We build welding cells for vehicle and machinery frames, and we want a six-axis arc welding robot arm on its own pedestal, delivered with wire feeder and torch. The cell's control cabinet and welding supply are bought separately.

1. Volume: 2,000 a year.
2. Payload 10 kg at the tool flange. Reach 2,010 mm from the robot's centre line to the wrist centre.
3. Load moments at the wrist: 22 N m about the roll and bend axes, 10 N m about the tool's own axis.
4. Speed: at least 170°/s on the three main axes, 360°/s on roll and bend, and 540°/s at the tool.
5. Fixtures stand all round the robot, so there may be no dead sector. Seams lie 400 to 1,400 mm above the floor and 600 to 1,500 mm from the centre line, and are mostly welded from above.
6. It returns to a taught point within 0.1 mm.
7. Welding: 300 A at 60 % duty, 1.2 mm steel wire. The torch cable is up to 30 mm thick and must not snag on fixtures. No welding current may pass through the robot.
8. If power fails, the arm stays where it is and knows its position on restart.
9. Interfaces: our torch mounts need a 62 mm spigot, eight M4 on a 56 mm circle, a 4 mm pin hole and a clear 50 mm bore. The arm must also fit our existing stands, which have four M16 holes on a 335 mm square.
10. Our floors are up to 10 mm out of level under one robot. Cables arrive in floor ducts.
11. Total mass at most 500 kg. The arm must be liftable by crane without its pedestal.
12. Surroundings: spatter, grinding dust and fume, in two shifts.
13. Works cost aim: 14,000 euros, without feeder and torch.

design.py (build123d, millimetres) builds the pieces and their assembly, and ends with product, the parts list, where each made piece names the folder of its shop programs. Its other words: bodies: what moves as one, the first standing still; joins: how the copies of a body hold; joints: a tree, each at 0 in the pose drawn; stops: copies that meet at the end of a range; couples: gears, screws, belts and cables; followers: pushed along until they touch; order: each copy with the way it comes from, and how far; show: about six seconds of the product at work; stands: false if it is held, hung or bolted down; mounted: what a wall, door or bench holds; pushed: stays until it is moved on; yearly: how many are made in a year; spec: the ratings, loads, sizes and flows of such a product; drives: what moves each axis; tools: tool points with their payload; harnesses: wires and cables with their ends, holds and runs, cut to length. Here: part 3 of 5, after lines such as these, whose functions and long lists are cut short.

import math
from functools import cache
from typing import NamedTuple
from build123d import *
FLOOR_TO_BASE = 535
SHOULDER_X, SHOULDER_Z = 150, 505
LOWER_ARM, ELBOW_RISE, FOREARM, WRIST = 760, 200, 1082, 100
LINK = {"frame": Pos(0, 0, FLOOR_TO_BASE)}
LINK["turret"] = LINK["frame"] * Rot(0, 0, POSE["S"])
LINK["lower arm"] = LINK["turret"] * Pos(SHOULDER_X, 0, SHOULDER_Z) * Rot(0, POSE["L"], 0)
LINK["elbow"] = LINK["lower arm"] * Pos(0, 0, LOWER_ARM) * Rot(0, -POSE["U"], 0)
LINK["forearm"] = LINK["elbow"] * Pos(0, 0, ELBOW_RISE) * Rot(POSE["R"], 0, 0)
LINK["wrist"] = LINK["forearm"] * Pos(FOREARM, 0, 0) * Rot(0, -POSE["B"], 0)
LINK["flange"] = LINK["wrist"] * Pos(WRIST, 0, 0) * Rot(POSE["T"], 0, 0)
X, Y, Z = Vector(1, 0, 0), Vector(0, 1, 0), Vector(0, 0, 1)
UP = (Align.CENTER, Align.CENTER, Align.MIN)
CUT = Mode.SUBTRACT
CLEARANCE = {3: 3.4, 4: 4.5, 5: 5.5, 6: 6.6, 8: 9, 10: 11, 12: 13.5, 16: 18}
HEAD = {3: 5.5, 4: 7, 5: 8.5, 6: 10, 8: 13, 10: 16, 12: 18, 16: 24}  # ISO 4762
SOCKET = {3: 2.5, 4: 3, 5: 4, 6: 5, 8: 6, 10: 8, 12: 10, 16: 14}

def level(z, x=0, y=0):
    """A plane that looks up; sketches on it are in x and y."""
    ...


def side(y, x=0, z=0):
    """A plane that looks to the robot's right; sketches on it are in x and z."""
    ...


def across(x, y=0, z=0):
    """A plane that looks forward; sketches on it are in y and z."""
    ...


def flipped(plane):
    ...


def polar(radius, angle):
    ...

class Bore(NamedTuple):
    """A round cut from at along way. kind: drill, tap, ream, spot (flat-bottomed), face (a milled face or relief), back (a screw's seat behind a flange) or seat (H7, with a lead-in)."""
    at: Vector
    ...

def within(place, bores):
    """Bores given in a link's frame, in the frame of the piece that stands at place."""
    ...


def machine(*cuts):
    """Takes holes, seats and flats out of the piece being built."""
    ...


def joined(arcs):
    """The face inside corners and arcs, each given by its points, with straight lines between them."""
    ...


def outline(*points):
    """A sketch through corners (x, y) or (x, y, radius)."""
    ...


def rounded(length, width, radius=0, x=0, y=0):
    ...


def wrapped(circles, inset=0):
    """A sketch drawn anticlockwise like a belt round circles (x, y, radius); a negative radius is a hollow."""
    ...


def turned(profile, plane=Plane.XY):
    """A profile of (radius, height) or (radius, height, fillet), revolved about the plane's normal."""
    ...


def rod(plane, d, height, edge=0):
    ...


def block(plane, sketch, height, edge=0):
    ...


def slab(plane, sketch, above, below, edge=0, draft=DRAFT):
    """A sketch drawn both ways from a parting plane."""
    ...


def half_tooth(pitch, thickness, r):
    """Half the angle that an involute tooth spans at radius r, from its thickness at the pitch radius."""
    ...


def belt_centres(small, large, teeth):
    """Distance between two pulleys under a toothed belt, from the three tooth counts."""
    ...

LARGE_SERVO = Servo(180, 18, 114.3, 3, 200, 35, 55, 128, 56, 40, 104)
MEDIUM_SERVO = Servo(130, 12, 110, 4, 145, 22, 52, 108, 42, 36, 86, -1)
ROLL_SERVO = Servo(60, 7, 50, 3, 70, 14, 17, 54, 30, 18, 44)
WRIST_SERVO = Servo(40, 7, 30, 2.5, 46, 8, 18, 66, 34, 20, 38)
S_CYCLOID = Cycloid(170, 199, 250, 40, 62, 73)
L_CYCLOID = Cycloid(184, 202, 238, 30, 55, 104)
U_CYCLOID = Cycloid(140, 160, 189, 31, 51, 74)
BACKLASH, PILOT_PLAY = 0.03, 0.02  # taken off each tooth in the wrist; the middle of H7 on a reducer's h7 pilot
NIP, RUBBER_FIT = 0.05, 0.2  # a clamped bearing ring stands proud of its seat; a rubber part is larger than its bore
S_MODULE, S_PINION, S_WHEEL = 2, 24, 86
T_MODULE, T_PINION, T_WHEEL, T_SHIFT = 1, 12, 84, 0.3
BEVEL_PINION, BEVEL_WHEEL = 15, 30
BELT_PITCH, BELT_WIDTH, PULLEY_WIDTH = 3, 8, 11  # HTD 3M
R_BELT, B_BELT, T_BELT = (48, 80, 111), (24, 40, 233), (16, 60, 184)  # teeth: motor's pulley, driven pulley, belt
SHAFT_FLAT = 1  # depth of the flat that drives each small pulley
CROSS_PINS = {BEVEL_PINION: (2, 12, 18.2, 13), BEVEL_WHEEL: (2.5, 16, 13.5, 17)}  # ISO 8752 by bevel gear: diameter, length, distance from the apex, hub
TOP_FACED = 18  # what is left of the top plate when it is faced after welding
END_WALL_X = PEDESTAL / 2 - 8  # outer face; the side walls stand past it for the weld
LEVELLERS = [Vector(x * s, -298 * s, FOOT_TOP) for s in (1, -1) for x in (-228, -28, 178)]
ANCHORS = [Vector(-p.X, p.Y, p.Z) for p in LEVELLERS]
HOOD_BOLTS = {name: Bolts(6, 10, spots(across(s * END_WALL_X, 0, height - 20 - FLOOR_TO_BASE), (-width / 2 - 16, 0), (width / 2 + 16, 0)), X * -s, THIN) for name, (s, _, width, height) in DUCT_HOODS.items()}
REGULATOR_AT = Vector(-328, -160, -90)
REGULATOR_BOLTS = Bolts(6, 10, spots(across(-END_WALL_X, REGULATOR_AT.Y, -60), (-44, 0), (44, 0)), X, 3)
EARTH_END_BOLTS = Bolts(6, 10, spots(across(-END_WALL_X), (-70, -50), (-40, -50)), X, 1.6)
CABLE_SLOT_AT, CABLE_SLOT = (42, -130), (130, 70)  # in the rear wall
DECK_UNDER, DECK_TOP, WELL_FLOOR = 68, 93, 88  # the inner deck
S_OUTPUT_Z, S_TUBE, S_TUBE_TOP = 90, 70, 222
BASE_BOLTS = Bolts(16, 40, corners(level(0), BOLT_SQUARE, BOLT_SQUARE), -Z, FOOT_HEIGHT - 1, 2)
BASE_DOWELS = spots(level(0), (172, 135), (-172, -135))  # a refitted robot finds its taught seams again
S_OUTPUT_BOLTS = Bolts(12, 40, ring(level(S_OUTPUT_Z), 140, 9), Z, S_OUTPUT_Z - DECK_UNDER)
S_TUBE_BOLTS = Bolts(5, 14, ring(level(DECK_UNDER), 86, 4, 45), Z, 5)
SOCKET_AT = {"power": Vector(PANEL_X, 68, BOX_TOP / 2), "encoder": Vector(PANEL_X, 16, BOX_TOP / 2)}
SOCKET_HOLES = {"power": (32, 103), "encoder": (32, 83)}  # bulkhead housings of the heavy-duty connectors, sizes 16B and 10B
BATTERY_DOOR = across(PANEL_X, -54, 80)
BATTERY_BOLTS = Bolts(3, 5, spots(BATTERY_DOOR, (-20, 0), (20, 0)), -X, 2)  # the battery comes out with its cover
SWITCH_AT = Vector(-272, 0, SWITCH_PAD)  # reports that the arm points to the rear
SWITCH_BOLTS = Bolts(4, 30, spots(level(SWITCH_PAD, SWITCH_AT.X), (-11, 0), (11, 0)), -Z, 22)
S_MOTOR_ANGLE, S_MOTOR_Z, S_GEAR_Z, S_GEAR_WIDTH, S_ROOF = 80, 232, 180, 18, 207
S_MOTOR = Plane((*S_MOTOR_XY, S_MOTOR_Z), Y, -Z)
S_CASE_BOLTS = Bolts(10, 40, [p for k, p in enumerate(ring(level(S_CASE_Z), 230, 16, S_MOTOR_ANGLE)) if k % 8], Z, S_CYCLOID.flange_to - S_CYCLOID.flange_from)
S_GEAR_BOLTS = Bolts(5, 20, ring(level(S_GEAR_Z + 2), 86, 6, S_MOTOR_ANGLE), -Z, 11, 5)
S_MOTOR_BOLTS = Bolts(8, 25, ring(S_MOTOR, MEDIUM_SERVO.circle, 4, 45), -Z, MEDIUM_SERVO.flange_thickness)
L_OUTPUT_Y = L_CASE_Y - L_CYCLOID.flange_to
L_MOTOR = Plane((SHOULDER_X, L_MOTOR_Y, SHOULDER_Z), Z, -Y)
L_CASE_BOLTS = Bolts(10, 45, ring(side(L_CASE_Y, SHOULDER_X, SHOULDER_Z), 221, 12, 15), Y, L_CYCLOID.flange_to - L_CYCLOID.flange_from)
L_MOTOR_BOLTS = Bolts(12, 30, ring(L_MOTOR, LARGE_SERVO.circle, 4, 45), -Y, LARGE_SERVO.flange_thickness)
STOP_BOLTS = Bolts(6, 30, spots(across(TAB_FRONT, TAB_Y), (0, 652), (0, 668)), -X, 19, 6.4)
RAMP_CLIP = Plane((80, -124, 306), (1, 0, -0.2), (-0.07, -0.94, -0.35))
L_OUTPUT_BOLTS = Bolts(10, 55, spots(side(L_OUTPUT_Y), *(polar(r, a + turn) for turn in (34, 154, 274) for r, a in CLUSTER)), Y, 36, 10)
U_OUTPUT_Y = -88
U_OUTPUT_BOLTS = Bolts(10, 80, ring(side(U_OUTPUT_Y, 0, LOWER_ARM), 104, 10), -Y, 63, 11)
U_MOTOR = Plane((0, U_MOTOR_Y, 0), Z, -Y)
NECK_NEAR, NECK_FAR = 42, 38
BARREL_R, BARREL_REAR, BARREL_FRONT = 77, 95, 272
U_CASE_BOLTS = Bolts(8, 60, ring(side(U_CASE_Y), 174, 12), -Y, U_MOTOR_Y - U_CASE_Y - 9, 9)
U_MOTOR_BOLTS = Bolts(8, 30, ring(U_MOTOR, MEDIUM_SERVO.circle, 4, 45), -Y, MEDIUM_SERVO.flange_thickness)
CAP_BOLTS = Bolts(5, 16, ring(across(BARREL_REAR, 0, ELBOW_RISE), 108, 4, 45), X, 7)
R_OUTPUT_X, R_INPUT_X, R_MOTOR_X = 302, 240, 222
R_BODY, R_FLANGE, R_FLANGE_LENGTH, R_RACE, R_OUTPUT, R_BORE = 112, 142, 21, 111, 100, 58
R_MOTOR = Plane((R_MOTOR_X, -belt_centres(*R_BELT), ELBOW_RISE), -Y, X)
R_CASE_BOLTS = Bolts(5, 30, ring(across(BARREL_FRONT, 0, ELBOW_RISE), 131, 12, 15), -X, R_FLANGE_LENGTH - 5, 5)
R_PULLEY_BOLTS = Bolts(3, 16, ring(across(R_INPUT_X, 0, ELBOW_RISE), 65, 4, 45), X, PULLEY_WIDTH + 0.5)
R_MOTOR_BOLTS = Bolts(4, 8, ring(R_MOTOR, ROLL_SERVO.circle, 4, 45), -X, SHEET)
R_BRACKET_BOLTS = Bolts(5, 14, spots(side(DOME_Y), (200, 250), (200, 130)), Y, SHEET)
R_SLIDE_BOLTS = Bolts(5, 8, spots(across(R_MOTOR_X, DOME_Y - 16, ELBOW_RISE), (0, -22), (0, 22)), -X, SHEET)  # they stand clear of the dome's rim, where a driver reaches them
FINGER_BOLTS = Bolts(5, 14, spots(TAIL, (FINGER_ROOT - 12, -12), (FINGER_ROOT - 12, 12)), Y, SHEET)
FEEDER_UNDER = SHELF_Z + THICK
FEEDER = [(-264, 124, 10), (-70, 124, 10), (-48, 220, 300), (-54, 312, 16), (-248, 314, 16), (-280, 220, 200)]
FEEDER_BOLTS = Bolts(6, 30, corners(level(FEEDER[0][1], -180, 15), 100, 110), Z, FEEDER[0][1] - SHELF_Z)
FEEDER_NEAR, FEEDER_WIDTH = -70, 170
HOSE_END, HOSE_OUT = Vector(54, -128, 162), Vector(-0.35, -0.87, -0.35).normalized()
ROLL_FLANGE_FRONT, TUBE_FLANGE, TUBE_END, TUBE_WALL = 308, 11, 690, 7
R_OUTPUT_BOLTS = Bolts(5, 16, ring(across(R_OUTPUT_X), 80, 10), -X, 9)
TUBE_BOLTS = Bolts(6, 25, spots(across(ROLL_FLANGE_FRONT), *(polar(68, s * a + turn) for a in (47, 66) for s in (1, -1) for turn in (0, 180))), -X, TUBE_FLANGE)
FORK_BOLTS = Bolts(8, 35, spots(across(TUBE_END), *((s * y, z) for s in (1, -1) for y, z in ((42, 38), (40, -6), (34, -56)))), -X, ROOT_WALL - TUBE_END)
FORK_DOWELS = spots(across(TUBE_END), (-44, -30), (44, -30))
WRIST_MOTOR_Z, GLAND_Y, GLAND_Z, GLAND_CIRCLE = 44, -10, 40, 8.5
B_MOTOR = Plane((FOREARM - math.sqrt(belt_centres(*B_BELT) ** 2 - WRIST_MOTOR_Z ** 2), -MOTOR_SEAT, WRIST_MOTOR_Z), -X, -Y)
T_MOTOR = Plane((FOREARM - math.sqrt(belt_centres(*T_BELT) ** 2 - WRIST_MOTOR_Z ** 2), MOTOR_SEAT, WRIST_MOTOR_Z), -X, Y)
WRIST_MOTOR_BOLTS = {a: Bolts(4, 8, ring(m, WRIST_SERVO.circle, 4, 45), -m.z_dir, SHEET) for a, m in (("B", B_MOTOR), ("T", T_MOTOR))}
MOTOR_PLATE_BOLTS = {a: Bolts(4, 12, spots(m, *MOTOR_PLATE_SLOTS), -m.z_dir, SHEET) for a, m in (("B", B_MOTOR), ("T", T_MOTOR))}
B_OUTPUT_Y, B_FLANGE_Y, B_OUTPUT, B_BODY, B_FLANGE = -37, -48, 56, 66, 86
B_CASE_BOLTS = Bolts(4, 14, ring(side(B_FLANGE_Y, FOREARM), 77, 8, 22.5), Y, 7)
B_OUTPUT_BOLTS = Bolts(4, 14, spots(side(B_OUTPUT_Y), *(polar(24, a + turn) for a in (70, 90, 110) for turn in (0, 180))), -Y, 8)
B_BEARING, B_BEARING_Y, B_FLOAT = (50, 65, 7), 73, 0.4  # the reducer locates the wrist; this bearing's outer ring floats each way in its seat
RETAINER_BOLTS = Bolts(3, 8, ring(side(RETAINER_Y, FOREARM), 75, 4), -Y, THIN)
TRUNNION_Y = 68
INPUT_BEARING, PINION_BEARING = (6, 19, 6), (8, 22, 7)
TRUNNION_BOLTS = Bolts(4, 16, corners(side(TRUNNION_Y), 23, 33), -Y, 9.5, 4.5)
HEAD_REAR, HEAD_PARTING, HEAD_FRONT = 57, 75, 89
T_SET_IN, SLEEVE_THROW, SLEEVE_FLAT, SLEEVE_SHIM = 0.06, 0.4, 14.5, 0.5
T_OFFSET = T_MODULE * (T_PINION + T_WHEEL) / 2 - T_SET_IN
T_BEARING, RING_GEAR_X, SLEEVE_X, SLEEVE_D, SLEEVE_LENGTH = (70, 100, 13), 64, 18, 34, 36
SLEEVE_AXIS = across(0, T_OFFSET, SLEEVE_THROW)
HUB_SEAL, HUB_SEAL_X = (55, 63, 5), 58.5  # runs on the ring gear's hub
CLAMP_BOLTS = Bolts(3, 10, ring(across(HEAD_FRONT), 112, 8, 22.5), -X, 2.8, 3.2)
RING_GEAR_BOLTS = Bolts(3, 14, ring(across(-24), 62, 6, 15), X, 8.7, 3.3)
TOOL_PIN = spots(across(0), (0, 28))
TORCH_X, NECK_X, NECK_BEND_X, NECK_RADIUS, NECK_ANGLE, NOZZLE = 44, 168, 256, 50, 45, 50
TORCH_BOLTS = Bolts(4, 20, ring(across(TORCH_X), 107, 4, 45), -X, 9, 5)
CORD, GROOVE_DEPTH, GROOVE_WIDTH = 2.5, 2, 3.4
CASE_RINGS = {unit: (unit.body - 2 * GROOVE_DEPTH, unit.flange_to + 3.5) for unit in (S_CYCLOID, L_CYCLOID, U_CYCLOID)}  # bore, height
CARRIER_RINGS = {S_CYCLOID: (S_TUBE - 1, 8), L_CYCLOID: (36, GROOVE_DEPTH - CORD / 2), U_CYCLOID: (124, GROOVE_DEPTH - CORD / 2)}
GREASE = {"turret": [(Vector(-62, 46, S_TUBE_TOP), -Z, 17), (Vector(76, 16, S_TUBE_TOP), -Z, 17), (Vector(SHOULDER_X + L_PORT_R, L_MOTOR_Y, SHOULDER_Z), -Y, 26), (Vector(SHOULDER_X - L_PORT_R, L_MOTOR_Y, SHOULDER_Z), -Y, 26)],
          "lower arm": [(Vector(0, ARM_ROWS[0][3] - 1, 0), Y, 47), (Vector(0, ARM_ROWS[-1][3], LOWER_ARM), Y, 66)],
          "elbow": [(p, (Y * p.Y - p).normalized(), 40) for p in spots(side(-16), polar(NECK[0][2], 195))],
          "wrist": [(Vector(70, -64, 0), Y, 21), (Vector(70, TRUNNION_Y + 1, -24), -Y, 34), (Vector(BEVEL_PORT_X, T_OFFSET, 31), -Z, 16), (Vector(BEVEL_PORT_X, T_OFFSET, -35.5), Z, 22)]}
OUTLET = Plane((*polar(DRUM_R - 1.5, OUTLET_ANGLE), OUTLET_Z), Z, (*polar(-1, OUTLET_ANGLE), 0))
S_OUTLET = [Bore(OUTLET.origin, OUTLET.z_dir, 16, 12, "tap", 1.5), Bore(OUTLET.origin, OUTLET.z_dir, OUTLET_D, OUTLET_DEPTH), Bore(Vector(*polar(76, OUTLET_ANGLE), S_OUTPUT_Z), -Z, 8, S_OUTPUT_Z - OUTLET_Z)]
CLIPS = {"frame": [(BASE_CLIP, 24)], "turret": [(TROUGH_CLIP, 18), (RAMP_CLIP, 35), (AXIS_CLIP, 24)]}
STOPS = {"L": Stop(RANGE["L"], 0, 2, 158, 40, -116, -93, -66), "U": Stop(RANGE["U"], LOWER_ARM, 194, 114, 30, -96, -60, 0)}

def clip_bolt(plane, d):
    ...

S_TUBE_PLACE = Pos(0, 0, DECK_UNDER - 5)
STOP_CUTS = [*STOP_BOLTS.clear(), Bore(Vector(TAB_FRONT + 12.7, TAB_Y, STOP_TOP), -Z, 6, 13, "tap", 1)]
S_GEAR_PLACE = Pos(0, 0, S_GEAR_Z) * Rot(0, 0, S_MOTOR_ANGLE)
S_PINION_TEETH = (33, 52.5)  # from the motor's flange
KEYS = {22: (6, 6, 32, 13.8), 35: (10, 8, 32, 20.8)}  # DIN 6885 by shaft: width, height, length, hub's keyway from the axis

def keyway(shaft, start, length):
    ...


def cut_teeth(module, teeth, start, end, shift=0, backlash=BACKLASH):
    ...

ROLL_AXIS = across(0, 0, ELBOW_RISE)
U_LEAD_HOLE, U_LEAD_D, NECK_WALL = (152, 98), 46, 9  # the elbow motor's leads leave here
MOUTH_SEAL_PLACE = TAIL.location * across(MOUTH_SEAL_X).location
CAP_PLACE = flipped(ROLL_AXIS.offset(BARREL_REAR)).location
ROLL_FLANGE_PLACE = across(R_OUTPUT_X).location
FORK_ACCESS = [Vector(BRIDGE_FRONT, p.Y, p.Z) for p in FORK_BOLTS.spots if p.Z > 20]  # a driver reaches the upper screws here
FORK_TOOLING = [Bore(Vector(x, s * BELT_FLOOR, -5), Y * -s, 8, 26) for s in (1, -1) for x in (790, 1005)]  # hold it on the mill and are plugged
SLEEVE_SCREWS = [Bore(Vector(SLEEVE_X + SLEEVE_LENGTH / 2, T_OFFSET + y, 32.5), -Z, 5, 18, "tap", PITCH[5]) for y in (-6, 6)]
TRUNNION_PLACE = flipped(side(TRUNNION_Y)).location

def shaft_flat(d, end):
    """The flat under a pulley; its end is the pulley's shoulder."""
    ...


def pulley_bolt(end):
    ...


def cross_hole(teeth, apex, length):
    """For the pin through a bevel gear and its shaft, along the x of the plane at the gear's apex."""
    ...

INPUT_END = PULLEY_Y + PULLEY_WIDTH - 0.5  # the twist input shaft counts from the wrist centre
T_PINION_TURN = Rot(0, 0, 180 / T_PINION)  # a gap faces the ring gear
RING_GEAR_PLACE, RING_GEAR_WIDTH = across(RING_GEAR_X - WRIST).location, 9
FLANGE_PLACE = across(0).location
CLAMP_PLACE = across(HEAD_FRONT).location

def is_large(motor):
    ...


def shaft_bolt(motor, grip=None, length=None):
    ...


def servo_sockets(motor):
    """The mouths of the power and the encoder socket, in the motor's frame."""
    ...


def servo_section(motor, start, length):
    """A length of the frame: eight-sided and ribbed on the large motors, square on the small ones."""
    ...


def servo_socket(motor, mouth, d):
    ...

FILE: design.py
def servo_rotor(motor):
    rear = motor.stator + motor.brake + 4
    with BuildPart() as rotor:
        add(rod(level(-rear), motor.shaft, rear + motor.shaft_length, 0.5))
        add(rod(level(8.2 - motor.stator), 0.55 * motor.flange, motor.stator - 22.4))  # magnets
        if is_large(motor):
            add(rod(level(motor.pilot_height + 0.3), motor.shaft + 7, 5.7 - motor.pilot_height))  # shoulder for the gear
            width, height, length, _ = KEYS[motor.shaft]
            extrude(key_plane(motor) * rounded(length, width, width / 2), height, mode=CUT)
        else:
            machine(shaft_flat(motor.shaft, motor.shaft_length))
        machine(*shaft_bolt(motor).tapped())
    return rotor.part


def key_plane(motor):
    return Plane((KEYS[motor.shaft][3] - 0.3 - KEYS[motor.shaft][1], 0, motor.shaft_length - 20), Z, X)


def servo_brake(motor):
    with BuildPart() as brake:
        add(rod(flipped(level(-motor.stator)), motor.flange - 12, 2))
        servo_section(motor, motor.stator + 1, motor.brake - 1)
        if not is_large(motor):
            servo_socket(motor, servo_sockets(motor)[0], 0)
        Hole(motor.shaft / 2 + 0.5, motor.stator + motor.brake)
    return brake.part


def servo_encoder(motor):
    rear = flipped(level(-motor.stator - motor.brake))
    with BuildPart() as encoder:
        add(rod(rear, motor.encoder_d, motor.encoder, motor.encoder / 5))
        servo_socket(motor, servo_sockets(motor)[1], 16)
        add(rod(rear, motor.shaft + 1, 5), mode=CUT)
    return encoder.part


# ================================================================ bought: reducers
S_REDUCER = level(S_OUTPUT_Z).location

L_CASE_PLACE, L_CARRIER_PLACE = flipped(side(L_OUTPUT_Y, SHOULDER_X, SHOULDER_Z)).location, flipped(side(L_OUTPUT_Y)).location
U_CASE_PLACE, U_CARRIER_PLACE = flipped(side(U_OUTPUT_Y)).location, flipped(side(U_OUTPUT_Y, 0, LOWER_ARM)).location
R_CASE_PLACE, R_OUTPUT_PLACE = ROLL_AXIS.offset(BARREL_FRONT).location, across(BARREL_FRONT).location
B_CASE_PLACE, B_OUTPUT_PLACE = side(B_OUTPUT_Y, FOREARM).location, side(B_OUTPUT_Y).location
B_INPUT_END = INPUT_END + B_OUTPUT_Y
UNIT_HOLES = {
    "Swivel reducer case": within(S_REDUCER, S_CASE_BOLTS.clear()), "Swivel reducer carrier": within(S_REDUCER, [*S_OUTPUT_BOLTS.tapped(), S_OUTLET[-1]._replace(way=Z, depth=S_CYCLOID.length)]), "Swivel reducer input": within(S_REDUCER, S_GEAR_BOLTS.tapped()),
    "Shoulder reducer case": within(L_CASE_PLACE, L_CASE_BOLTS.clear()), "Shoulder reducer carrier": within(L_CARRIER_PLACE, L_OUTPUT_BOLTS.tapped()),
    "Elbow reducer case": within(U_CASE_PLACE, U_CASE_BOLTS.tapped(20)), "Elbow reducer carrier": within(U_CARRIER_PLACE, U_OUTPUT_BOLTS.clear()),
    "Roll reducer case": within(R_CASE_PLACE, R_CASE_BOLTS.clear()), "Roll reducer output": within(R_OUTPUT_PLACE, R_OUTPUT_BOLTS.tapped()), "Roll reducer input": within(R_CASE_PLACE, R_PULLEY_BOLTS.tapped()),
    "Bend reducer case": within(B_CASE_PLACE, B_CASE_BOLTS.clear()), "Bend reducer output": within(B_OUTPUT_PLACE, B_OUTPUT_BOLTS.tapped()), "Bend reducer input": pulley_bolt(B_INPUT_END).tapped(),
}


def races(radius, heights, size):
    """A bearing's tracks, as points of a profile."""
    return [point for z in heights for point in ((radius, z - size), (radius + size, z), (radius, z + size))]


def cycloid_case(unit, name):
    r, top = unit.body / 2, unit.length - 4 - 2 * (unit is L_CYCLOID)
    inside = unit.output / 2 + 0.3
    with BuildPart() as case:
        revolve(Plane.XZ * outline((inside, 5), (r - 1, 5), (r, 6), (r, unit.flange_from), (unit.flange / 2, unit.flange_from), (unit.flange / 2, unit.flange_to), (r, unit.flange_to),
                                   (r, top - 0.6), (r - 0.6, top), (inside, top), *races(inside, (16, top - 11), 4)[::-1]), Axis.Z)
        revolve(Plane.XZ * rounded(2 * GROOVE_DEPTH, GROOVE_WIDTH, 0, r, CASE_RINGS[unit][1]), Axis.Z, mode=CUT)
        machine(*UNIT_HOLES[name])
    return case.part


def cycloid_carrier(unit, name, bore, input_d, input_from):
    r, (seal, height) = unit.output / 2, CARRIER_RINGS[unit]
    groove = rounded(2 * GROOVE_DEPTH, GROOVE_WIDTH, 0, S_TUBE / 2, height) if unit is S_CYCLOID else rounded(GROOVE_WIDTH, 2 * GROOVE_DEPTH, 0, (seal + CORD) / 2)
    with BuildPart() as carrier:
        revolve(Plane.XZ * outline((bore / 2, 0), (r - 0.6, 0), (r, 0.6), *races(r, (16, unit.length - 15 - 2 * (unit is L_CYCLOID)), 4), (r, unit.length), (input_d / 2 + 0.3, unit.length), *races(input_d / 2 + 0.3, (56,) * (unit is S_CYCLOID), 3)[::-1], (input_d / 2 + 0.3, input_from), (bore / 2, input_from)), Axis.Z)
        revolve(Plane.XZ * groove, Axis.Z, mode=CUT)
        machine(*UNIT_HOLES[name])
    return carrier.part


def make_swivel_reducer_input():
    top = S_GEAR_Z + 2 - S_OUTPUT_Z
    return unit_part("Swivel reducer input", (36.5, 40.3), (49, 40.3), *races(49, (56,), 3), (49, top - 0.5), (48.5, top), (36.5, top))


INPUT_GEARS = {"L": (LARGE_SERVO, 50, 28, 117, 80), "U": (MEDIUM_SERVO, 40, 20, 86, 50)}  # motor, hub, stem, end, length of its screw


def input_gear(motor, hub, stem, end, _):
    """Comes with its reducer, bored and keyed for the motor."""
    with BuildPart() as shaft:
        add(rod(level(6), hub, motor.shaft_length + 1, 2))
        add(rod(level(6), stem, end - 6))
        cut_teeth(stem / 20, 18, end - 16, end)
        add(rod(Plane.XY, motor.shaft + 0.02, motor.shaft_length + 1), mode=CUT)
        keyway(motor.shaft, 0, motor.shaft_length + 1)
        Hole(CLEARANCE[shaft_bolt(motor).size] / 2)
    return shaft.part


def unit_part(name, *profile):
    with BuildPart() as part:
        revolve(Plane.XZ * outline(*profile), Axis.Z)
        machine(*UNIT_HOLES.get(name, []))
    return part.part


def make_roll_reducer_case():
    r, inside = R_BODY / 2, R_RACE / 2 - 2.7
    return unit_part("Roll reducer case", (33.3, -24), (r - 1, -24), (r, -23), (r, 0), (R_FLANGE / 2, 0), (R_FLANGE / 2, R_FLANGE_LENGTH), (inside, R_FLANGE_LENGTH), *races(inside, (12,), 6)[::-1], (inside, 2), (33.3, 2), *races(33.3, (-11,), 8)[::-1])


def make_roll_reducer_output():
    r, track, face = R_OUTPUT / 2, R_RACE / 2 - 3, R_OUTPUT_X - BARREL_FRONT
    return unit_part("Roll reducer output", (R_BORE / 2, 2.3), (track, 2.3), *races(track, (12,), 6), (track, R_FLANGE_LENGTH), (r, R_FLANGE_LENGTH), (r, face - 0.5), (r - 0.5, face), (R_BORE / 2, face))


def make_roll_reducer_input():
    end = R_INPUT_X - BARREL_FRONT
    return unit_part("Roll reducer input", (R_BORE / 2, end), (36, end), (36, -24.3), (33, -24.3), *races(33, (-11,), 8), (33, 1.8), (R_BORE / 2, 1.8))


def make_bend_reducer_case():
    r, inside, flange = B_BODY / 2, B_OUTPUT / 2 + 0.3, B_OUTPUT_Y - B_FLANGE_Y
    return unit_part("Bend reducer case", (inside, 3), (r - 0.6, 3), (r, 3.6), (r, flange), (B_FLANGE / 2, flange), (B_FLANGE / 2, flange + 7), (r, flange + 7), (r, 39), (r - 1, 40), (5.3, 40), (5.3, 29.3), (24.3, 29.3), (24.3, 14.3), (inside, 14.3), *races(inside, (8,), 2)[::-1])


def make_bend_reducer_output():
    r = B_OUTPUT / 2
    return unit_part("Bend reducer output", (0, 0), (r - 0.5, 0), (r, 0.5), *races(r, (8,), 2), (r, 14), (0, 14))


def make_bend_reducer_input():
    with BuildPart() as shaft:
        add(unit_part("Bend reducer input", (0, 14.5), (24, 14.5), (24, 29), (5, 29), (5, B_INPUT_END), (0, B_INPUT_END)))
        machine(shaft_flat(10, B_INPUT_END))
    return shaft.part


# ================================================================ bought: belts, gears, bearings, seals
def pulley(teeth, bore, phase=0):
    """HTD 3M, flanged, with a flat in its bore; the roll reducer's is screwed on, and has no flanges, so that the belt slips onto it."""
    r = teeth * BELT_PITCH / (2 * math.pi) - 0.38
    with BuildPart() as wheel:
        with BuildSketch():
            Circle(r)
            with PolarLocations(r - 0.28, teeth, phase):
                Circle(1, mode=CUT)
        extrude(amount=PULLEY_WIDTH)
        if bore == R_BORE:
            Cylinder(36, PULLEY_WIDTH + 0.5, align=UP)
            Hole(bore / 2)
            machine(*within(R_PULLEY_PLACE, R_PULLEY_BOLTS.clear()))
        else:
            with Locations(level(0), level(PULLEY_WIDTH - 1)):
                Cylinder(r + 2, 1, align=UP)
            with BuildSketch():
                Circle(bore / 2 + 0.01)
                with Locations((bore - SHAFT_FLAT + 0.01, 0)):
                    Rectangle(bore, bore, mode=CUT)
            extrude(amount=PULLEY_WIDTH, mode=CUT)
    return wheel.part


R_PULLEY_PLACE = ROLL_AXIS.offset(R_INPUT_X - PULLEY_WIDTH - 0.5).location


def belt(small, large, teeth):
    """Drawn round its pulleys, the small one at the origin and the large one on +x."""
    centres, r1, r2 = belt_centres(small, large, teeth), small * BELT_PITCH / (2 * math.pi), large * BELT_PITCH / (2 * math.pi)
    circles = [(0, 0, r1), (centres, 0, r2)]
    line = wrapped(circles).outer_wire()
    first = line.param_at_point((-r1, 0, 0))
    with BuildPart() as band:
        with BuildSketch():
            add(wrapped(circles, -0.8))
            add(wrapped(circles, 0.38), mode=CUT)
            places = [(line @ u, line % u) for u in ((first + k / teeth) % 1 for k in range(teeth))]
            add([joined([[p + t * u + Z.cross(t) * v] for u, v in ((-0.95, 0), (0.95, 0), (0.45, 1.45), (-0.45, 1.45))]) for p, t in places])
        extrude(amount=BELT_WIDTH)
    return band.part


def bevel_gear(teeth, mate, bore, back):
    """Straight bevel gear with its apex at the origin and its hub's end at z = back."""
    heel, cone = Vector(teeth * T_MODULE / 2, 0, mate * T_MODULE / 2), math.atan2(teeth, mate)
    out, toe, hub = Vector(math.cos(cone), 0, -math.sin(cone)), 0.72, CROSS_PINS[teeth][3] / 2
    back_cone = heel.X / math.cos(cone)
    flank = [(h, polar(back_cone + h, half_tooth(back_cone, (math.pi * T_MODULE - BACKLASH) / 2, back_cone + h))[1]) for h in (-1.35, -0.5, -0.25, 0, 0.3, 0.6, 0.95)]  # height over the pitch cone, half thickness
    section = [heel + out * h + Y * w for h, w in flank] + [heel + out * h - Y * w for h, w in flank[::-1]]
    tooth = Solid.make_loft([Wire.make_polygon([p * f for p in section]) for f in (toe, 1)], True)
    root = heel - out * 1.25 * T_MODULE
    with BuildPart() as wheel:
        revolve(Plane.XZ * outline((bore / 2, root.Z * toe), (root.X * toe, root.Z * toe), (root.X, root.Z), (root.X, root.Z + 0.8), (hub, root.Z + 0.8), (hub, back - 0.6), (bore / 2 + 1.2, back - 0.6), (bore / 2 + 1.2, back), (bore / 2, back)), Axis.Z)
        with PolarLocations(0, teeth):
            add(tooth)
        machine(cross_hole(teeth, Plane.XY, 2 * hub + 1))
    return wheel.part


def bearing_ring(size, outer, crossed=False):
    bore, outside, width = size
    track = (bore + outside) / 4 if crossed else bore / 2 + 0.16 * (outside - bore)
    ridge = 0.25 * width if crossed else 0.12 * width
    if outer:
        return unit_part("", (track + 0.04, 0), (outside / 2 - 0.3, 0), (outside / 2, 0.3), (outside / 2, width - 0.3), (outside / 2 - 0.3, width), (track + 0.04, width), *races(track + 0.04, (width / 2,), ridge)[::-1])
    return unit_part("", (bore / 2, 0.3), (bore / 2 + 0.3, 0), (track, 0), *races(track, (width / 2,), ridge), (track, width), (bore / 2 + 0.3, width), (bore / 2, width - 0.3))


def lip_seal(bore, outside, width):
    r, wall, outside = bore / 2, min(2.5, (outside - bore) / 6), outside + RUBBER_FIT
    return unit_part("", (r + 0.8, 0), (outside / 2, 0), (outside / 2, width), (outside / 2 - wall, width), (outside / 2 - wall, 1.5), (r + 0.8 + wall / 2, 1.5), (r + wall, width - 0.8), (r + 0.6, width - 0.8), (r - 0.15, width - 1.8))


def o_ring(bore):
    with BuildPart() as cord:
        Torus((bore + CORD) / 2, CORD / 2)
    return cord.part


def grommet(length, width, wall, bore=None):
    """For a round hole or a slot; its flange lies on z = 0 and its bead behind the wall."""
    edge = lambda more: rounded(length + more, width + more, (width + more) / 2)
    with BuildPart() as bush:
        extrude(edge(7), 2)
        extrude(edge(2 * RUBBER_FIT), -wall - 3)
        extrude(level(-wall - 0.5) * edge(1.4), -1.5)
        extrude(edge(bore - width if bore else -7), wall + 3, both=True, mode=CUT)
    return bush.part


# ================================================================ bought: fasteners and fittings
def hexagon(plane, flats, height, mode=Mode.ADD):
    extrude(plane * outline(*(polar(flats / math.sqrt(3), 60 * k) for k in range(6))), height, mode=mode)


def cap_screw(size, length):
    r, head = size / 2, HEAD[size] / 2
    with BuildPart() as screw:
        revolve(Plane.XZ * outline((0, -length), (r - 0.4, -length), (r, 0.4 - length), (r, 0), (head, 0), (head, 0.9 * size), (head - 0.1 * size, size), (0, size)), Axis.Z)
        hexagon(level(0.45 * size), SOCKET[size], size, CUT)
    return screw.part


def set_screw(size, length, socket):
    with BuildPart() as screw:
        add(rod(flipped(Plane.XY), size, length, 0.4))
        hexagon(level(-0.4 * length), socket, length, CUT)
    return screw.part


def make_levelling_screw():
    with BuildPart() as screw:
        add(rod(flipped(Plane.XY), 16, 80, 0.6))
        hexagon(Plane.XY, 24, 10)
    return screw.part


def make_anchor_nut():
    with BuildPart() as nut:
        hexagon(Plane.XY, 24, 14.8)
        Hole(8)
    return nut.part


def washer(bore, outside, thickness):
    return unit_part("", (bore / 2, 0), (outside / 2, 0), (outside / 2, thickness), (bore / 2, thickness))


def pin(d, start, end, edge=0.5):
    return unit_part("", (0, start), (d / 2 - edge, start), (d / 2, start + edge), (d / 2, end - edge), (d / 2 - edge, end), (0, end))


def end_cap(bore, length):
    return pin(bore + RUBBER_FIT, 0, length)


def spring_pin(teeth):
    """As it sits in its hole."""
    d, length, _, _ = CROSS_PINS[teeth]
    with BuildPart() as tube:
        Cylinder(d / 2, length)
        chamfer(tube.edges().filter_by(GeomType.CIRCLE), 0.1 * d)
        Hole(0.3 * d)
        extrude(rounded(0.12 * d, d, 0, 0, d / 2), length, both=True, mode=CUT)
    return tube.part


def make_clinch_nut():
    return unit_part("", (2.5, -0.9), (3.2, -0.9), (3.2, 0), (4.35, 0), (4.35, 2), (2.5, 2))


def parallel_key(shaft):
    width, height, length, _ = KEYS[shaft]
    with BuildPart() as key:
        extrude(rounded(length, width, width / 2), height)
    return key.part


def standoff(size, flats, length, stud):
    with BuildPart() as pillar:
        hexagon(Plane.XY, flats, length)
        add(rod(flipped(Plane.XY), size, stud))
        add(rod(flipped(level(length)), size, min(12, length - 1)), mode=CUT)
    return pillar.part


def clip_centre(d):
    return d / 2 + 2.5


def cable_clamp(d):
    """The bundle runs along y, the screw stands at +x."""
    screw = clip_bolt(Plane.XY, d)
    with BuildPart() as clip:
        add(rod(side(7.5, 0, clip_centre(d)), d + 4.6, 15))
        extrude(outline((0, -7.5), (d / 2 + 16, -7.5, 6), (d / 2 + 16, 7.5, 6), (0, 7.5)), screw.grip)
        add(rod(side(7.5, 0, clip_centre(d)), d, 15), mode=CUT)
        machine(*screw.clear())
    return clip.part


def make_cable_gland():
    with BuildPart() as gland:
        add(rod(flipped(Plane.XY), 20, 9))
        hexagon(Plane.XY, 22, 4)
        add(rod(level(4), 21, 15, 4))
        with PolarLocations(GLAND_CIRCLE / 2, 4, 45):
            Hole(2.5)
    return gland.part


def buffer(d, height, edge, stud):
    with BuildPart() as rubber:
        add(rod(Plane.XY, d, height, edge))
        add(rod(flipped(Plane.XY), 6, stud))
    return rubber.part


def socket_housing(name):
    """z leaves the connector plate."""
    span = SOCKET_HOLES[name][1]
    with BuildPart() as housing:
        extrude(rounded(43, span + 10, 4), 4)
        extrude(rounded(41, span - 10, 5), 26)
        for s in (1, -1):  # locking lever
            extrude(across(s * 22 - 1.5) * outline((-6, 8, 3), (6, 8, 3), (span / 2, 50, 3), (span / 2 - 10, 58, 3), (-6, 22)), 3)
        extrude(rounded(34, span - 19, 3), 26, mode=CUT)
        with GridLocations(*SOCKET_HOLES[name], 2, 2):
            Hole(CLEARANCE[4] / 2, 4)
    return housing.part


def socket_insert(name):
    with BuildPart() as insert:
        extrude(level(-12) * rounded(34, SOCKET_HOLES[name][1] - 19, 3), 37)
    return insert.part


HOOD_OUTLET, BATTERY_HEIGHT = (0, 20, 134), 16


def plug_hood(name):
    half = SOCKET_HOLES[name][1] / 2 - 5
    with BuildPart() as hood:
        extrude(across(-20.4) * outline((-half, 26), (half, 26), (half, 92, 4), (0, 92, 8), (-half, 66, 12)), 40.8)
        outlet = level(92, *HOOD_OUTLET[:2])
        add(rod(outlet, 30, 8))
        hexagon(outlet.offset(8), 38, 24)  # gland
        add(rod(outlet.offset(32), 36, 10, 5))
    return hood.part


def make_battery():
    with BuildPart() as battery:
        add(block(Plane.XY, rounded(31, 53, 4), BATTERY_HEIGHT, 3))
        extrude(rounded(48, 12, 3), BATTERY_BOLTS.grip)
        machine(*within(BATTERY_DOOR.location, BATTERY_BOLTS.clear()))
    return battery.part


PLUNGER, PLUNGER_TRAVEL = across(0, 0, 15), 7


def make_switch_plunger():
    with BuildPart() as plunger:
        add(turned([(0, 17 + PLUNGER_TRAVEL), (5.8, 17 + PLUNGER_TRAVEL), (5.8, 25.5), (5, 25.5), (5, 40, 4.8), (0, 40)], PLUNGER))
    return plunger.part


def make_zone_switch():
    with BuildPart() as switch:
        add(block(Plane.XY, rounded(34, 50, 3), SWITCH_BOLTS.grip, 1))
        add(turned([(5.9, 17), (6.9, 17), (6.9, 30), (5.04, 30), (5.04, 25.5), (5.9, 25.5)], PLUNGER))
        machine(*within(Pos(SWITCH_AT), SWITCH_BOLTS.clear()))
    return switch.part


def make_filter_regulator():
    wall = -END_WALL_X - REGULATOR_AT.X
    with BuildPart() as unit:
        add(block(level(-34), rounded(62, 66, 8), 66, 4))
        revolve(Plane.XZ * outline((0, -150), (9, -150), (9, -132), (21, -124, 6), (23, -66), (28, -66), (28, 54, 6), (19, 60), (19, 104, 4), (0, 104)), Axis.Z)  # drain, bowl, bonnet and knob
        add(rod(flipped(across(-30, 0, 12)), 44, 46, 3))  # gauge
        add(rod(side(46), 18, 92, 2))  # push-in fittings
        extrude(across(30, 0, 22) * rounded(50, 16), wall - 30)
        extrude(across(wall - 3, 0, 30) * rounded(108, 36, 5), 3)
        machine(*within(Pos(REGULATOR_AT), REGULATOR_BOLTS.clear()))
    return unit.part


# ================================================================ bought: wire feeder and torch
FEEDER_WINDOW = [(-256, 166, 6), (-100, 166, 6), (-76, 296, 8), (-238, 302, 8), (-258, 240, 120)]
FEEDER_BAY = side(14)  # floor of the drive's bay
FEED_ROLLERS = [(x, ELBOW_RISE + z) for x in (-196, -150) for z in (-16, 16)]
FEEDER_PORTS = {"Feeder connector": Bore(Vector(-48, 0, ELBOW_RISE), -X, 24, 26, "tap", 1.5), "Wire inlet": Bore(Vector(-280, 0, ELBOW_RISE), X, 12, 18, "tap", 1)}
ROLLER_STUD = Bore(Vector(-173, FEEDER_BAY.origin.Y, ELBOW_RISE), Y, 6, 6, "tap", 1)


def stud_in(hole):
    """The threaded end that screws into a tapped hole."""
    return rod(Plane(hole.at, z_dir=hole.way), hole.d, hole.depth - 1)


def make_feeder_case():
    with BuildPart() as case:
        add(slab(side(FEEDER_NEAR + FEEDER_WIDTH / 2), outline(*FEEDER), FEEDER_WIDTH / 2, FEEDER_WIDTH / 2, 8, 0))
        extrude(FEEDER_BAY.offset(-78) * outline(*FEEDER_WINDOW), 170, mode=CUT)
        machine(*FEEDER_BOLTS.tapped(), *FEEDER_PORTS.values())
    return case.part


def make_feeder_drive():
    with BuildPart() as drive:
        extrude(FEEDER_BAY.offset(-6) * outline(*FEEDER_WINDOW), 87)
        extrude(FEEDER_BAY * outline((-253, 167.5, 4), (-102, 167.5, 4), (-80, 293, 6), (-236, 299, 6), (-255, 240, 120)), 90, mode=CUT)
        add(rod(flipped(side(20, -172, 232)), 76, 72, 4))  # feed motor
        add([block(side(14, x, 252), rounded(36, 30, 6), 30, 3) for x in (-200, -146)])  # pressure levers
        add(rod(side(14, -173, 276), 26, 44, 4))
        machine(ROLLER_STUD)
    return drive.part


def make_feed_rollers():
    with BuildPart() as rollers:
        extrude(FEEDER_BAY * rounded(84, 62, 6, -173, ELBOW_RISE), 3)
        add([turned([(4, 3), (15.5, 3), (15.5, 22, 1), (4, 22)], side(FEEDER_BAY.origin.Y, x, z)) for x, z in FEED_ROLLERS])
        add(stud_in(ROLLER_STUD))
    return rollers.part


def make_feeder_window():
    with BuildPart() as window:
        extrude(side(FEEDER_NEAR + 3) * outline(*FEEDER_WINDOW), 3)
    return window.part


def make_feeder_panel():
    with BuildPart() as panel:
        add(block(side(FEEDER_NEAR, -172, 146), rounded(98, 24, 4), 2, 0.5))
        add(block(side(FEEDER_NEAR, -181, 178), rounded(32, 50, 15), 3, 1))  # latch of the lid
        add([rod(side(FEEDER_NEAR - 2, x, 146), 11, 1.5) for x in (-196, -176, -156, -136)] + [rod(side(FEEDER_NEAR - 3, -181, 184), 18, 4, 1)])
    return panel.part


def make_feeder_foot():
    """Insulates the feeder from the arm."""
    with BuildPart() as foot:
        extrude(level(FEEDER_UNDER, -168, 15) * rounded(176, 150, 8), FEEDER[0][1] - FEEDER_UNDER)
        machine(*FEEDER_BOLTS.clear())
    return foot.part


TORCH_CABLE_X, INLET_X = 20, -372


def make_feeder_connector():
    with BuildPart() as connector:
        add(turned([(0, -60), (40, -60), (36, -20, 8), (20, 0), (18, TORCH_CABLE_X), (0, TORCH_CABLE_X)], ROLL_AXIS))
        add(slab(side(0), outline((-60, 222), (22, 236, 8), (22, 266, 8), (-60, 280)), 28, 28, 5, 0))
        add(block(level(262, 4), rounded(34, 30, 4), 34, 3))  # gas valve
        add(rod(across(-60, -58, 196), 22, 56))  # current and gas from the hose
        add(slab(side(FEEDER_NEAR + FEEDER_WIDTH / 2), outline(*FEEDER), FEEDER_WIDTH / 2, FEEDER_WIDTH / 2, 0, 0), mode=CUT)
        add(block(across(-44, -40, 196), rounded(30, 20, 4), 16))
        add(stud_in(FEEDER_PORTS["Feeder connector"]))
    return connector.part


def make_hose_coupling():
    with BuildPart() as coupling:
        add(rod(flipped(across(30, -70, 196)), 46, 34, 4))
    return coupling.part


def make_hose_elbow():
    with BuildPart() as elbow:
        add(block(side(-65), outline((30, 176, 6), (58, 152, 8), (88, 164, 8), (88, 214, 8), (44, 226, 8), (30, 212, 6)), 46, 4))
        add(rod(Plane(HOSE_END, z_dir=-HOSE_OUT), 44, 34))
    return elbow.part


def make_wire_inlet():
    with BuildPart() as inlet:
        add(turned([(0, INLET_X), (5, INLET_X), (7, -346), (10, -346), (10, -306), (13, -304), (13, -270), (0, -270)], ROLL_AXIS))
        extrude(side(20) * outline(*FEEDER), 40, mode=CUT)
        add(stud_in(FEEDER_PORTS["Wire inlet"]))
    return inlet.part


def make_collision_box():
    with BuildPart() as box:
        add(turned([(0, TORCH_X), (61, TORCH_X, 2), (61, TORCH_X + 14, 2), (48, TORCH_X + 14), (47, 72), (43, 74), (42, 90, 4), (31, 96), (27, 116), (22, 120), (20, 134), (14, 146), (0, 146)], across(0)))
        machine(*TORCH_BOLTS.clear())
    return box.part


def make_torch_neck():
    with BuildPart() as neck:
        add(turned([(0, 146), (14, 146), (13, NECK_X, 3), (9.5, NECK_X), (9.5, NECK_BEND_X), (0, NECK_BEND_X)], across(0)))
        with BuildSketch(across(NECK_BEND_X)):
            Circle(9.5)
        revolve(axis=Axis((NECK_BEND_X, 0, NECK_RADIUS), -Y), revolution_arc=NECK_ANGLE)
    return neck.part


def make_gas_nozzle():
    """With the contact tip inside."""
    return unit_part("", (0, 0), (12, 0), (12, 30), (8.5, NOZZLE), (7, NOZZLE), (9.5, 28), (9.5, 12), (4, 12), (3, NOZZLE - 1), (0.7, NOZZLE - 1), (0.7, 6), (0, 6))


# ================================================================ how it goes together
# Cap screws are of class 12.9 and go in with medium thread locker.
# Covers, motor flanges, trunnion, clamp ring, ring gear, screw plugs, the input gears' screws and the swivel reducer's carrier are bedded in liquid gasket, which has no thickness here
PLACES, BODIES, JOINS, ORDER = {}, {"frame": []}, [], []


def point(link, *p):
    return Plane(LINK[link]).from_local_coords(Vector(*p))


def heading(link, *v):
    return (point(link, *v) - point(link, 0, 0, 0)).normalized()


def fit(piece, link, place=Location(), body=None):
    """Places a copy in a link's frame, on that link or on a body that spins in it; returns the copy's name."""
    PLACES.setdefault(piece, []).append(LINK[link] * (place.location if isinstance(place, Plane) else place))
    name = f"{piece}-{len(PLACES[piece])}"
    BODIES.setdefault(body or link, []).append(name)
    return name


def put(copies, link, way, travel):
    return {"put": [copies] if isinstance(copies, str) else list(copies), "from": heading(link, way), "travel": travel}


def mount(piece, link, way, travel, place=Location(), body=None):
    return put(fit(piece, link, place, body), link, way, travel)


def aside(name, link, way, travel, *steps):
    """Builds a group on the bench; returns the step that brings it in."""
    ORDER.append({"group": name, "steps": list(steps)})
    return put("@" + name, link, way, travel)


def screws(bolts, link, place=Location(), body=None):
    copies = [fit(f"Screw M{bolts.size}x{bolts.length}", link, place * Plane(p - bolts.way * bolts.grip, z_dir=-bolts.way).location, body) for p in bolts.spots]
    return put(copies, link, Plane(place).from_local_coords(-bolts.way) - place.position, bolts.length + 2)


def sideways(step, link, way, travel):
    """The same step for pieces that first come in from the side."""
    return {"put": step["put"], "path": [step["from"] * step["travel"], heading(link, way) * travel]}


def pressed(piece, into, link, plane, way, travel):
    JOINS.append([fit(piece, link, plane), into, "press"])
    return put(JOINS[-1][0], link, way, travel)


def bearing(name, link, plane, way, travel, shaft, body, housing=None):
    """Pressed onto its shaft, and into housing; without one, the outer ring slides in and a screwed ring holds it."""
    outer, inner = fit(f"{name} outer ring", link, plane), fit(f"{name} inner ring", link, plane, body)
    JOINS.extend([copy, other, "press"] for copy, other in ((outer, housing), (inner, shaft)) if other)
    return put([outer, inner], link, way, travel)


def sealed(link, place, bore, height):
    return {"put": [fit(f"O-ring {bore}", link, place * Pos(0, 0, height))], "in_place": "opened"}  # the ring is endless, and is stretched or folded into its groove


def servo(name, axis, link, plane, turn=0):
    parts = [fit(f"{name} {part}", link, plane) for part in ("stator", "brake", "encoder")]
    return {"put": [*parts, fit(f"{name} rotor", link, plane.location * Rot(0, 0, turn), f"{axis} rotor")]}


def keyed(motor, axis, link, place):
    key = Plane(place * key_plane(motor).location)
    return mount(f"Key {KEYS[motor.shaft][0]}", link, key.z_dir, 15, key, f"{axis} rotor")


def geared_servo(name, gear_name, axis, link, plane):
    motor, _, _, end, length = INPUT_GEARS[axis]
    return aside(f"{axis} motor", link, -plane.z_dir, 150, servo(name, axis, link, plane), keyed(motor, axis, link, plane.location), mount(gear_name, link, plane.z_dir, 70, plane, f"{axis} rotor"),
                 screws(shaft_bolt(motor, end - motor.shaft_length, length), link, plane.location, f"{axis} rotor"))


def pulley_on(teeth, link, plane, end, body):
    return [mount(f"Pulley {teeth}", link, plane.z_dir, 20, plane.offset(end + 0.5 - PULLEY_WIDTH), body), mount("Pulley washer" if teeth < 40 else "Large pulley washer", link, plane.z_dir, 10, plane.offset(end + 0.5), body), screws(pulley_bolt(end), link, plane.location, body)]


def belt_on(teeth, link, motor, end, driven):
    toward = Vector(driven) - motor.origin
    return {"put": [fit(f"Belt {teeth * BELT_PITCH}", link, Plane(motor.offset(end + 0.5 - (PULLEY_WIDTH + BELT_WIDTH) / 2).origin, toward - motor.z_dir * toward.dot(motor.z_dir), motor.z_dir))],
            "in_place": "wound"}  # the belt is endless, and is laid over its pulleys while the motor is slid toward them


def wrist_servo(axis, plane, teeth):
    steps = [servo("Wrist motor", axis, "forearm", plane), mount("Motor plate", "forearm", plane.z_dir, 30, plane), screws(WRIST_MOTOR_BOLTS[axis], "forearm"), *pulley_on(teeth, "forearm", plane, WRIST_SERVO.shaft_length, f"{axis} rotor")]
    return [aside(f"{axis} motor", "forearm", plane.z_dir, 150, *steps), screws(MOTOR_PLATE_BOLTS[axis], "forearm")]


def bevel_on(name, teeth, shaft, plane, body):
    d, length, height, _ = CROSS_PINS[teeth]
    wheel, cross_pin = fit(name, "wrist", plane, body), fit(f"Spring pin {d}x{length}", "wrist", plane.location * across(0, 0, height).location, body)
    JOINS.extend([cross_pin, other, "press"] for other in (wheel, shaft))
    return [put(wheel, "wrist", -plane.z_dir, 25), put(cross_pin, "wrist", plane.x_dir, 40)]


def clips(link):
    return [step for plane, d in CLIPS[link] for step in (mount(f"Cable clamp {d}", link, plane.z_dir if plane is not RAMP_CLIP else plane.y_dir, 60, plane), screws(clip_bolt(plane, d), link))]


def plugs(link):
    return [mount("Set screw M6x6" if link == "wrist" else "Grease plug", link, -way, 12, Plane(at, z_dir=-way)) for at, way, _ in GREASE[link]]


def earthed(bolts):
    """Earth screws; their threads are kept free of paint."""
    return [put([fit("Earth washer", "frame", Plane(p, z_dir=-bolts.way)) for p in bolts.spots], "frame", -bolts.way, 10), screws(bolts, "frame")]


def pedestal_steps():
    walls = [fit("Side wall", "frame"), fit("Side wall", "frame", Rot(0, 0, 180)), fit("Rear wall", "frame"), fit("Front wall", "frame")]
    JOINS.extend([wall, plate, "weld"] for wall in walls for plate in ("Foot plate-1", "Top plate-1"))  # MAG fillets
    JOINS.extend([a, b, "weld"] for a in walls[:2] for b in walls[2:])
    return [{"put": [fit("Foot plate", "frame")]}, put(walls[2:], "frame", Z, 50), put(walls[0], "frame", -Y, 50), put(walls[1], "frame", Y, 50), mount("Top plate", "frame", Z, 50),
            put([fit("Levelling screw", "frame", Pos(p.X, p.Y, 80 - FLOOR_TO_BASE)) for p in LEVELLERS], "frame", Z, 45),
            put([fit("Anchor rod", "frame", Pos(p.X, p.Y, 75 - FLOOR_TO_BASE)) for p in ANCHORS], "frame", Z, 45),
            put([fit("Anchor washer", "frame", Pos(p)) for p in ANCHORS], "frame", Z, 50), put([fit("Anchor nut", "frame", Pos(p + Z * 3)) for p in ANCHORS], "frame", Z, 50),
            mount("Rear duct hood", "frame", -X, 60), screws(HOOD_BOLTS["Rear"], "frame"), mount("Front duct hood", "frame", X, 60), screws(HOOD_BOLTS["Front"], "frame"),
            mount("Filter regulator", "frame", -X, 60, Pos(REGULATOR_AT)), screws(REGULATOR_BOLTS, "frame"), pressed("Slot grommet", "Rear wall-1", "frame", flipped(across(-END_WALL_X, *CABLE_SLOT_AT)), -X, 20),
            *earthed(EARTH_END_BOLTS), *[pressed("Dowel 12x30", "Top plate-1", "frame", Pos(p - Z * TOP_FACED), Z, 25) for p in BASE_DOWELS]]


def swivel_steps():
    reducer = aside("swivel reducer", "turret", -Z, 90,
                    {"put": [fit("Swivel reducer case", "turret", S_REDUCER), fit("Swivel reducer carrier", "frame", S_REDUCER), fit("Swivel reducer input", "turret", S_REDUCER, "S input")]},
                    sealed("turret", S_REDUCER, *CASE_RINGS[S_CYCLOID]), sealed("frame", S_REDUCER, *CARRIER_RINGS[S_CYCLOID]),
                    mount("Centre gear", "turret", Z, 30, S_GEAR_PLACE, "S input"), screws(S_GEAR_BOLTS, "turret", body="S input"))
    base = aside("base", "frame", -Z, 100, {"put": [fit("Base", "frame")]}, mount("Stop dog", "frame", Z, 20, body="dog"), mount("Outlet plug", "frame", -OUTLET.z_dir, 15, flipped(OUTLET)))
    swivel = aside("swivel", "frame", Z, 100, {"put": [fit("Turret", "turret")]}, *plugs("turret"), *clips("turret"), pressed("Seal 70x90x10", "Turret-1", "turret", flipped(level(S_ROOF + 9)), -Z, 80), reducer, screws(S_CASE_BOLTS, "turret"),
                   base, screws(S_OUTPUT_BOLTS, "frame"), mount("Cable tube", "frame", -Z, 240, S_TUBE_PLACE), screws(S_TUBE_BOLTS, "frame"), *clips("frame"),
                   *[pressed("Tube grommet", "Cable tube-1", "frame", mouth, mouth.z_dir, 12) for mouth in (level(S_TUBE_TOP), flipped(level(DECK_UNDER - 5)))])
    turn = 90 - S_MOTOR_ANGLE + 180 / S_PINION  # a gap of the pinion faces the centre gear's first tooth
    rotor = S_MOTOR.location * Rot(0, 0, turn)
    motor = aside("S motor", "turret", Z, 70, servo("Medium motor", "S", "turret", S_MOTOR, turn), keyed(MEDIUM_SERVO, "S", "turret", rotor), mount("Swivel pinion", "turret", -Z, 60, rotor, "S rotor"),
                  mount("Pinion washer", "turret", -Z, 10, S_MOTOR.offset(S_PINION_TEETH[1]), "S rotor"), screws(shaft_bolt(MEDIUM_SERVO, 3.5, 16), "turret", rotor, "S rotor"))
    return [swivel, *[sideways(screws(BASE_BOLTS._replace(spots=[p]), "frame"), "frame", p, 120) for p in BASE_BOLTS.spots], motor, screws(S_MOTOR_BOLTS, "turret")]

def shoulder_steps():
    reducer = aside("shoulder reducer", "turret", -Y, 80, {"put": [fit("Shoulder reducer case", "turret", L_CASE_PLACE), fit("Shoulder reducer carrier", "lower arm", L_CARRIER_PLACE)]},
                    sealed("turret", L_CASE_PLACE, *CASE_RINGS[L_CYCLOID]), sealed("lower arm", L_CARRIER_PLACE, *CARRIER_RINGS[L_CYCLOID]))
    arm = aside("lower arm", "lower arm", -Y, 60, {"put": [fit("Lower arm", "lower arm")]},
                *[mount("Stop buffer", "lower arm", -hole.way, 12, Plane(hole.at, z_dir=-hole.way)) for stop in STOPS.values() for hole in stop.holes()])
    return [pressed("Seal 50x72x8", "Turret-1", "turret", L_MOTOR.offset(5), Y, 30), reducer, screws(L_CASE_BOLTS, "turret"),
            arm, screws(L_OUTPUT_BOLTS, "lower arm"), *plugs("lower arm"),
            geared_servo("Large motor", "Shoulder reducer input", "L", "turret", L_MOTOR), screws(L_MOTOR_BOLTS, "turret"),
            mount("Stop block", "turret", X, 30), screws(STOP_BOLTS, "turret"), mount("Rubber buffer", "turret", Z, 20, Pos(STOP_CUTS[-1].at))]


def elbow_steps():
    reducer = aside("elbow reducer", "elbow", Y, 40, {"put": [fit("Elbow reducer case", "elbow", U_CASE_PLACE), fit("Elbow reducer carrier", "lower arm", U_CARRIER_PLACE)]},
                    sealed("elbow", U_CASE_PLACE, *CASE_RINGS[U_CYCLOID]), sealed("lower arm", U_CARRIER_PLACE, *CARRIER_RINGS[U_CYCLOID]))
    return [reducer, screws(U_OUTPUT_BOLTS, "lower arm"), mount("Elbow housing", "elbow", Y, 60), screws(U_CASE_BOLTS, "elbow"), *plugs("elbow"),
            pressed("Elbow grommet", "Elbow housing-1", "elbow", flipped(side(NECK_FAR, *U_LEAD_HOLE)), Y, 20),
            pressed("Seal 40x62x7", "Elbow housing-1", "elbow", U_MOTOR.offset(7), Y, 50), geared_servo("Medium motor", "Elbow reducer input", "U", "elbow", U_MOTOR), screws(U_MOTOR_BOLTS, "elbow")]


def roll_steps():
    reducer = aside("roll reducer", "elbow", X, 70, {"put": [fit("Roll reducer case", "elbow", R_CASE_PLACE), fit("Roll reducer output", "forearm", R_OUTPUT_PLACE), fit("Roll reducer input", "elbow", R_CASE_PLACE, "R input")]},
                    mount(f"Pulley {R_BELT[1]}", "elbow", -X, 20, R_PULLEY_PLACE, "R input"), screws(R_PULLEY_BOLTS, "elbow", body="R input"))
    motor = aside("R motor", "elbow", -Y, 90, servo("Roll motor", "R", "elbow", R_MOTOR), mount("Roll motor plate", "elbow", X, 25, R_MOTOR), screws(R_MOTOR_BOLTS, "elbow"), *pulley_on(R_BELT[0], "elbow", R_MOTOR, ROLL_SERVO.shaft_length, "R rotor"),
                  mount("Roll motor bracket", "elbow", -Y, 80), screws(R_SLIDE_BOLTS, "elbow"))
    flange = aside("roll flange", "forearm", X, 100, {"put": [fit("Roll flange", "forearm", ROLL_FLANGE_PLACE)]}, pressed("Guide tube", "Roll flange-1", "forearm", ROLL_FLANGE_PLACE, X, 110))
    return [reducer, screws(R_CASE_BOLTS, "elbow"), motor, belt_on(R_BELT[2], "elbow", R_MOTOR, ROLL_SERVO.shaft_length, ROLL_AXIS.origin), screws(R_BRACKET_BOLTS, "elbow"), screws(FINGER_BOLTS, "elbow"),
            pressed("Mouth seal", "Domed cover-1", "elbow", MOUTH_SEAL_PLACE, -Y, 50), flange, screws(R_OUTPUT_BOLTS, "forearm"), mount("Forearm tube", "forearm", X, 40), *[sideways(screws(TUBE_BOLTS._replace(spots=[p]), "forearm"), "forearm", p - X * p.X, 60) for p in TUBE_BOLTS.spots],
            *[pressed("Dowel 6x16", "Forearm tube-1", "forearm", across(p.X - 10, p.Y, p.Z), X, 20) for p in FORK_DOWELS]]


def wrist_steps():
    flange = aside("tool flange", "wrist", X, 50, {"put": [fit("Tool flange", "flange", FLANGE_PLACE)]},
                   bearing("Flange bearing", "wrist", across(HEAD_FRONT - T_BEARING[2]), -X, 30, "Tool flange-1", "flange"),
                   mount("Ring gear", "flange", -X, 20, RING_GEAR_PLACE), screws(RING_GEAR_BOLTS, "flange"), pressed("Dowel 4x10", "Tool flange-1", "flange", across(-6, *tuple(TOOL_PIN[0])[1:]), X, 15))
    offset = across(0, T_OFFSET)
    # Each twist shaft is pressed into the bearing at its shoulder while an anvil backs the inner ring; the other bearing follows, under a punch that bears on both its rings.
    rear, front = (bearing("Bearing 608", "wrist", offset.offset(x), way, 25, "Twist pinion shaft-1", "T pinion", "Pinion sleeve-1") for x, way in ((SLEEVE_X, -X), (SLEEVE_X + SLEEVE_LENGTH - PINION_BEARING[2], X)))
    pinion = aside("twist pinion", "wrist", -X, 120, {"put": [fit("Pinion sleeve", "wrist", SLEEVE_AXIS.offset(SLEEVE_X))]},
                   front, mount("Twist pinion shaft", "wrist", X, 60, offset.location * T_PINION_TURN, "T pinion"), rear, *bevel_on("Bevel wheel", BEVEL_WHEEL, "Twist pinion shaft-1", offset, "T pinion"))
    wrist = aside("wrist", "forearm", X, 130, {"put": [fit("Wrist body", "wrist")]}, pressed("Seal 55x63x5", "Wrist body-1", "wrist", across(HUB_SEAL_X), X, 40),
                  flange, mount("Clamp ring", "wrist", X, 30, CLAMP_PLACE), screws(CLAMP_BOLTS, "wrist"), pressed("Seal 80x88x4", "Clamp ring-1", "wrist", flipped(across(HEAD_FRONT + 5)), X, 20),
                  mount("Sleeve shim", "wrist", -X, 100, SLEEVE_AXIS.offset(SLEEVE_X + SLEEVE_LENGTH)), pinion, *[mount("Set screw M5x16", "wrist", Z, 22, level(SLEEVE_THROW + SLEEVE_FLAT - 0.02 + 16, hole.at.X, hole.at.Y)) for hole in SLEEVE_SCREWS],
                  pressed("Sealing cap", "Wrist body-1", "wrist", SLEEVE_AXIS.offset(-32), -X, 15), *plugs("wrist"))
    inboard, outboard = (bearing("Bearing 626", "wrist", flipped(side(TRUNNION_Y + y)), way, 20, "Twist input shaft-1", "T input", "Trunnion-1") for y, way in ((1, -Y), (8, Y)))
    trunnion = aside("trunnion", "wrist", Y, 45, {"put": [fit("Trunnion", "wrist", TRUNNION_PLACE)]},
                     outboard, mount("Twist input shaft", "wrist", Y, 30, flipped(side(0)), "T input"), inboard, *bevel_on("Bevel pinion", BEVEL_PINION, "Twist input shaft-1", Plane((0, T_OFFSET, 0), -X, Y), "T input"))
    reducer = [fit("Bend reducer case", "forearm", B_CASE_PLACE), fit("Bend reducer output", "wrist", B_OUTPUT_PLACE), fit("Bend reducer input", "forearm", B_CASE_PLACE, "B input")]
    fork = aside("fork", "forearm", X, 40, {"put": [fit("Fork", "forearm")]}, mount("Cable gland", "forearm", -X, 15, flipped(across(TUBE_END, GLAND_Y, GLAND_Z))), pressed("Fork grommet", "Fork-1", "forearm", flipped(across(TUBE_END)), -X, 25),
                 *[pressed("Small plug", "Fork-1", "forearm", Plane(hole.at, X, hole.way).offset(1), -hole.way, 25) for hole in FORK_TOOLING])
    liner = aside("torch liner", "elbow", -X, 720, {"put": [fit("Rear cap", "elbow", CAP_PLACE)]}, mount("Torch liner", "elbow", X, 80))
    JOINS.append(["Torch liner-1", "Rear cap-1", "glue"])  # epoxy
    lower, upper = (screws(FORK_BOLTS._replace(spots=[p for p in FORK_BOLTS.spots if (p.Z > 0) == high]), "forearm") for high in (False, True))
    return [fork, sideways(lower, "forearm", -Z, 140), {**upper, "travel": 240}, *[pressed("Hole plug", "Fork-1", "forearm", across(p.X - 7, p.Y, p.Z), X, 15) for p in FORK_ACCESS],
            wrist, put(reducer, "forearm", -Y, 70), screws(B_CASE_BOLTS, "forearm"), screws(B_OUTPUT_BOLTS, "wrist"), trunnion, screws(TRUNNION_BOLTS, "wrist"),
            bearing("Bend bearing", "forearm", flipped(side(B_BEARING_Y, FOREARM)), Y, 30, "Trunnion-1", "wrist"), mount("Bearing retainer", "forearm", Y, 25), screws(RETAINER_BOLTS, "forearm"),
            *wrist_servo("B", B_MOTOR, B_BELT[0]), *wrist_servo("T", T_MOTOR, T_BELT[0]),
            *[belt_on(teeth[2], "forearm", motor, WRIST_SERVO.shaft_length, X * FOREARM) for teeth, motor in ((B_BELT, B_MOTOR), (T_BELT, T_MOTOR))],
            # Each driven pulley is hung in its belt's loop, and goes onto its shaft with it; then the motor's plate is drawn back.
            *pulley_on(B_BELT[1], "forearm", Plane(B_CASE_PLACE), B_INPUT_END, "B input"), *pulley_on(T_BELT[1], "wrist", flipped(side(0)), INPUT_END, "T input"), liner, screws(CAP_BOLTS, "elbow")]


SOCKET_PLANE = {name: Plane(at, -Y, -X) for name, at in SOCKET_AT.items()}
SOCKET_PIECES = {"power": ("Power socket housing", "Power socket insert", "Power plug hood"), "encoder": ("Socket housing", "Socket insert", "Plug hood")}
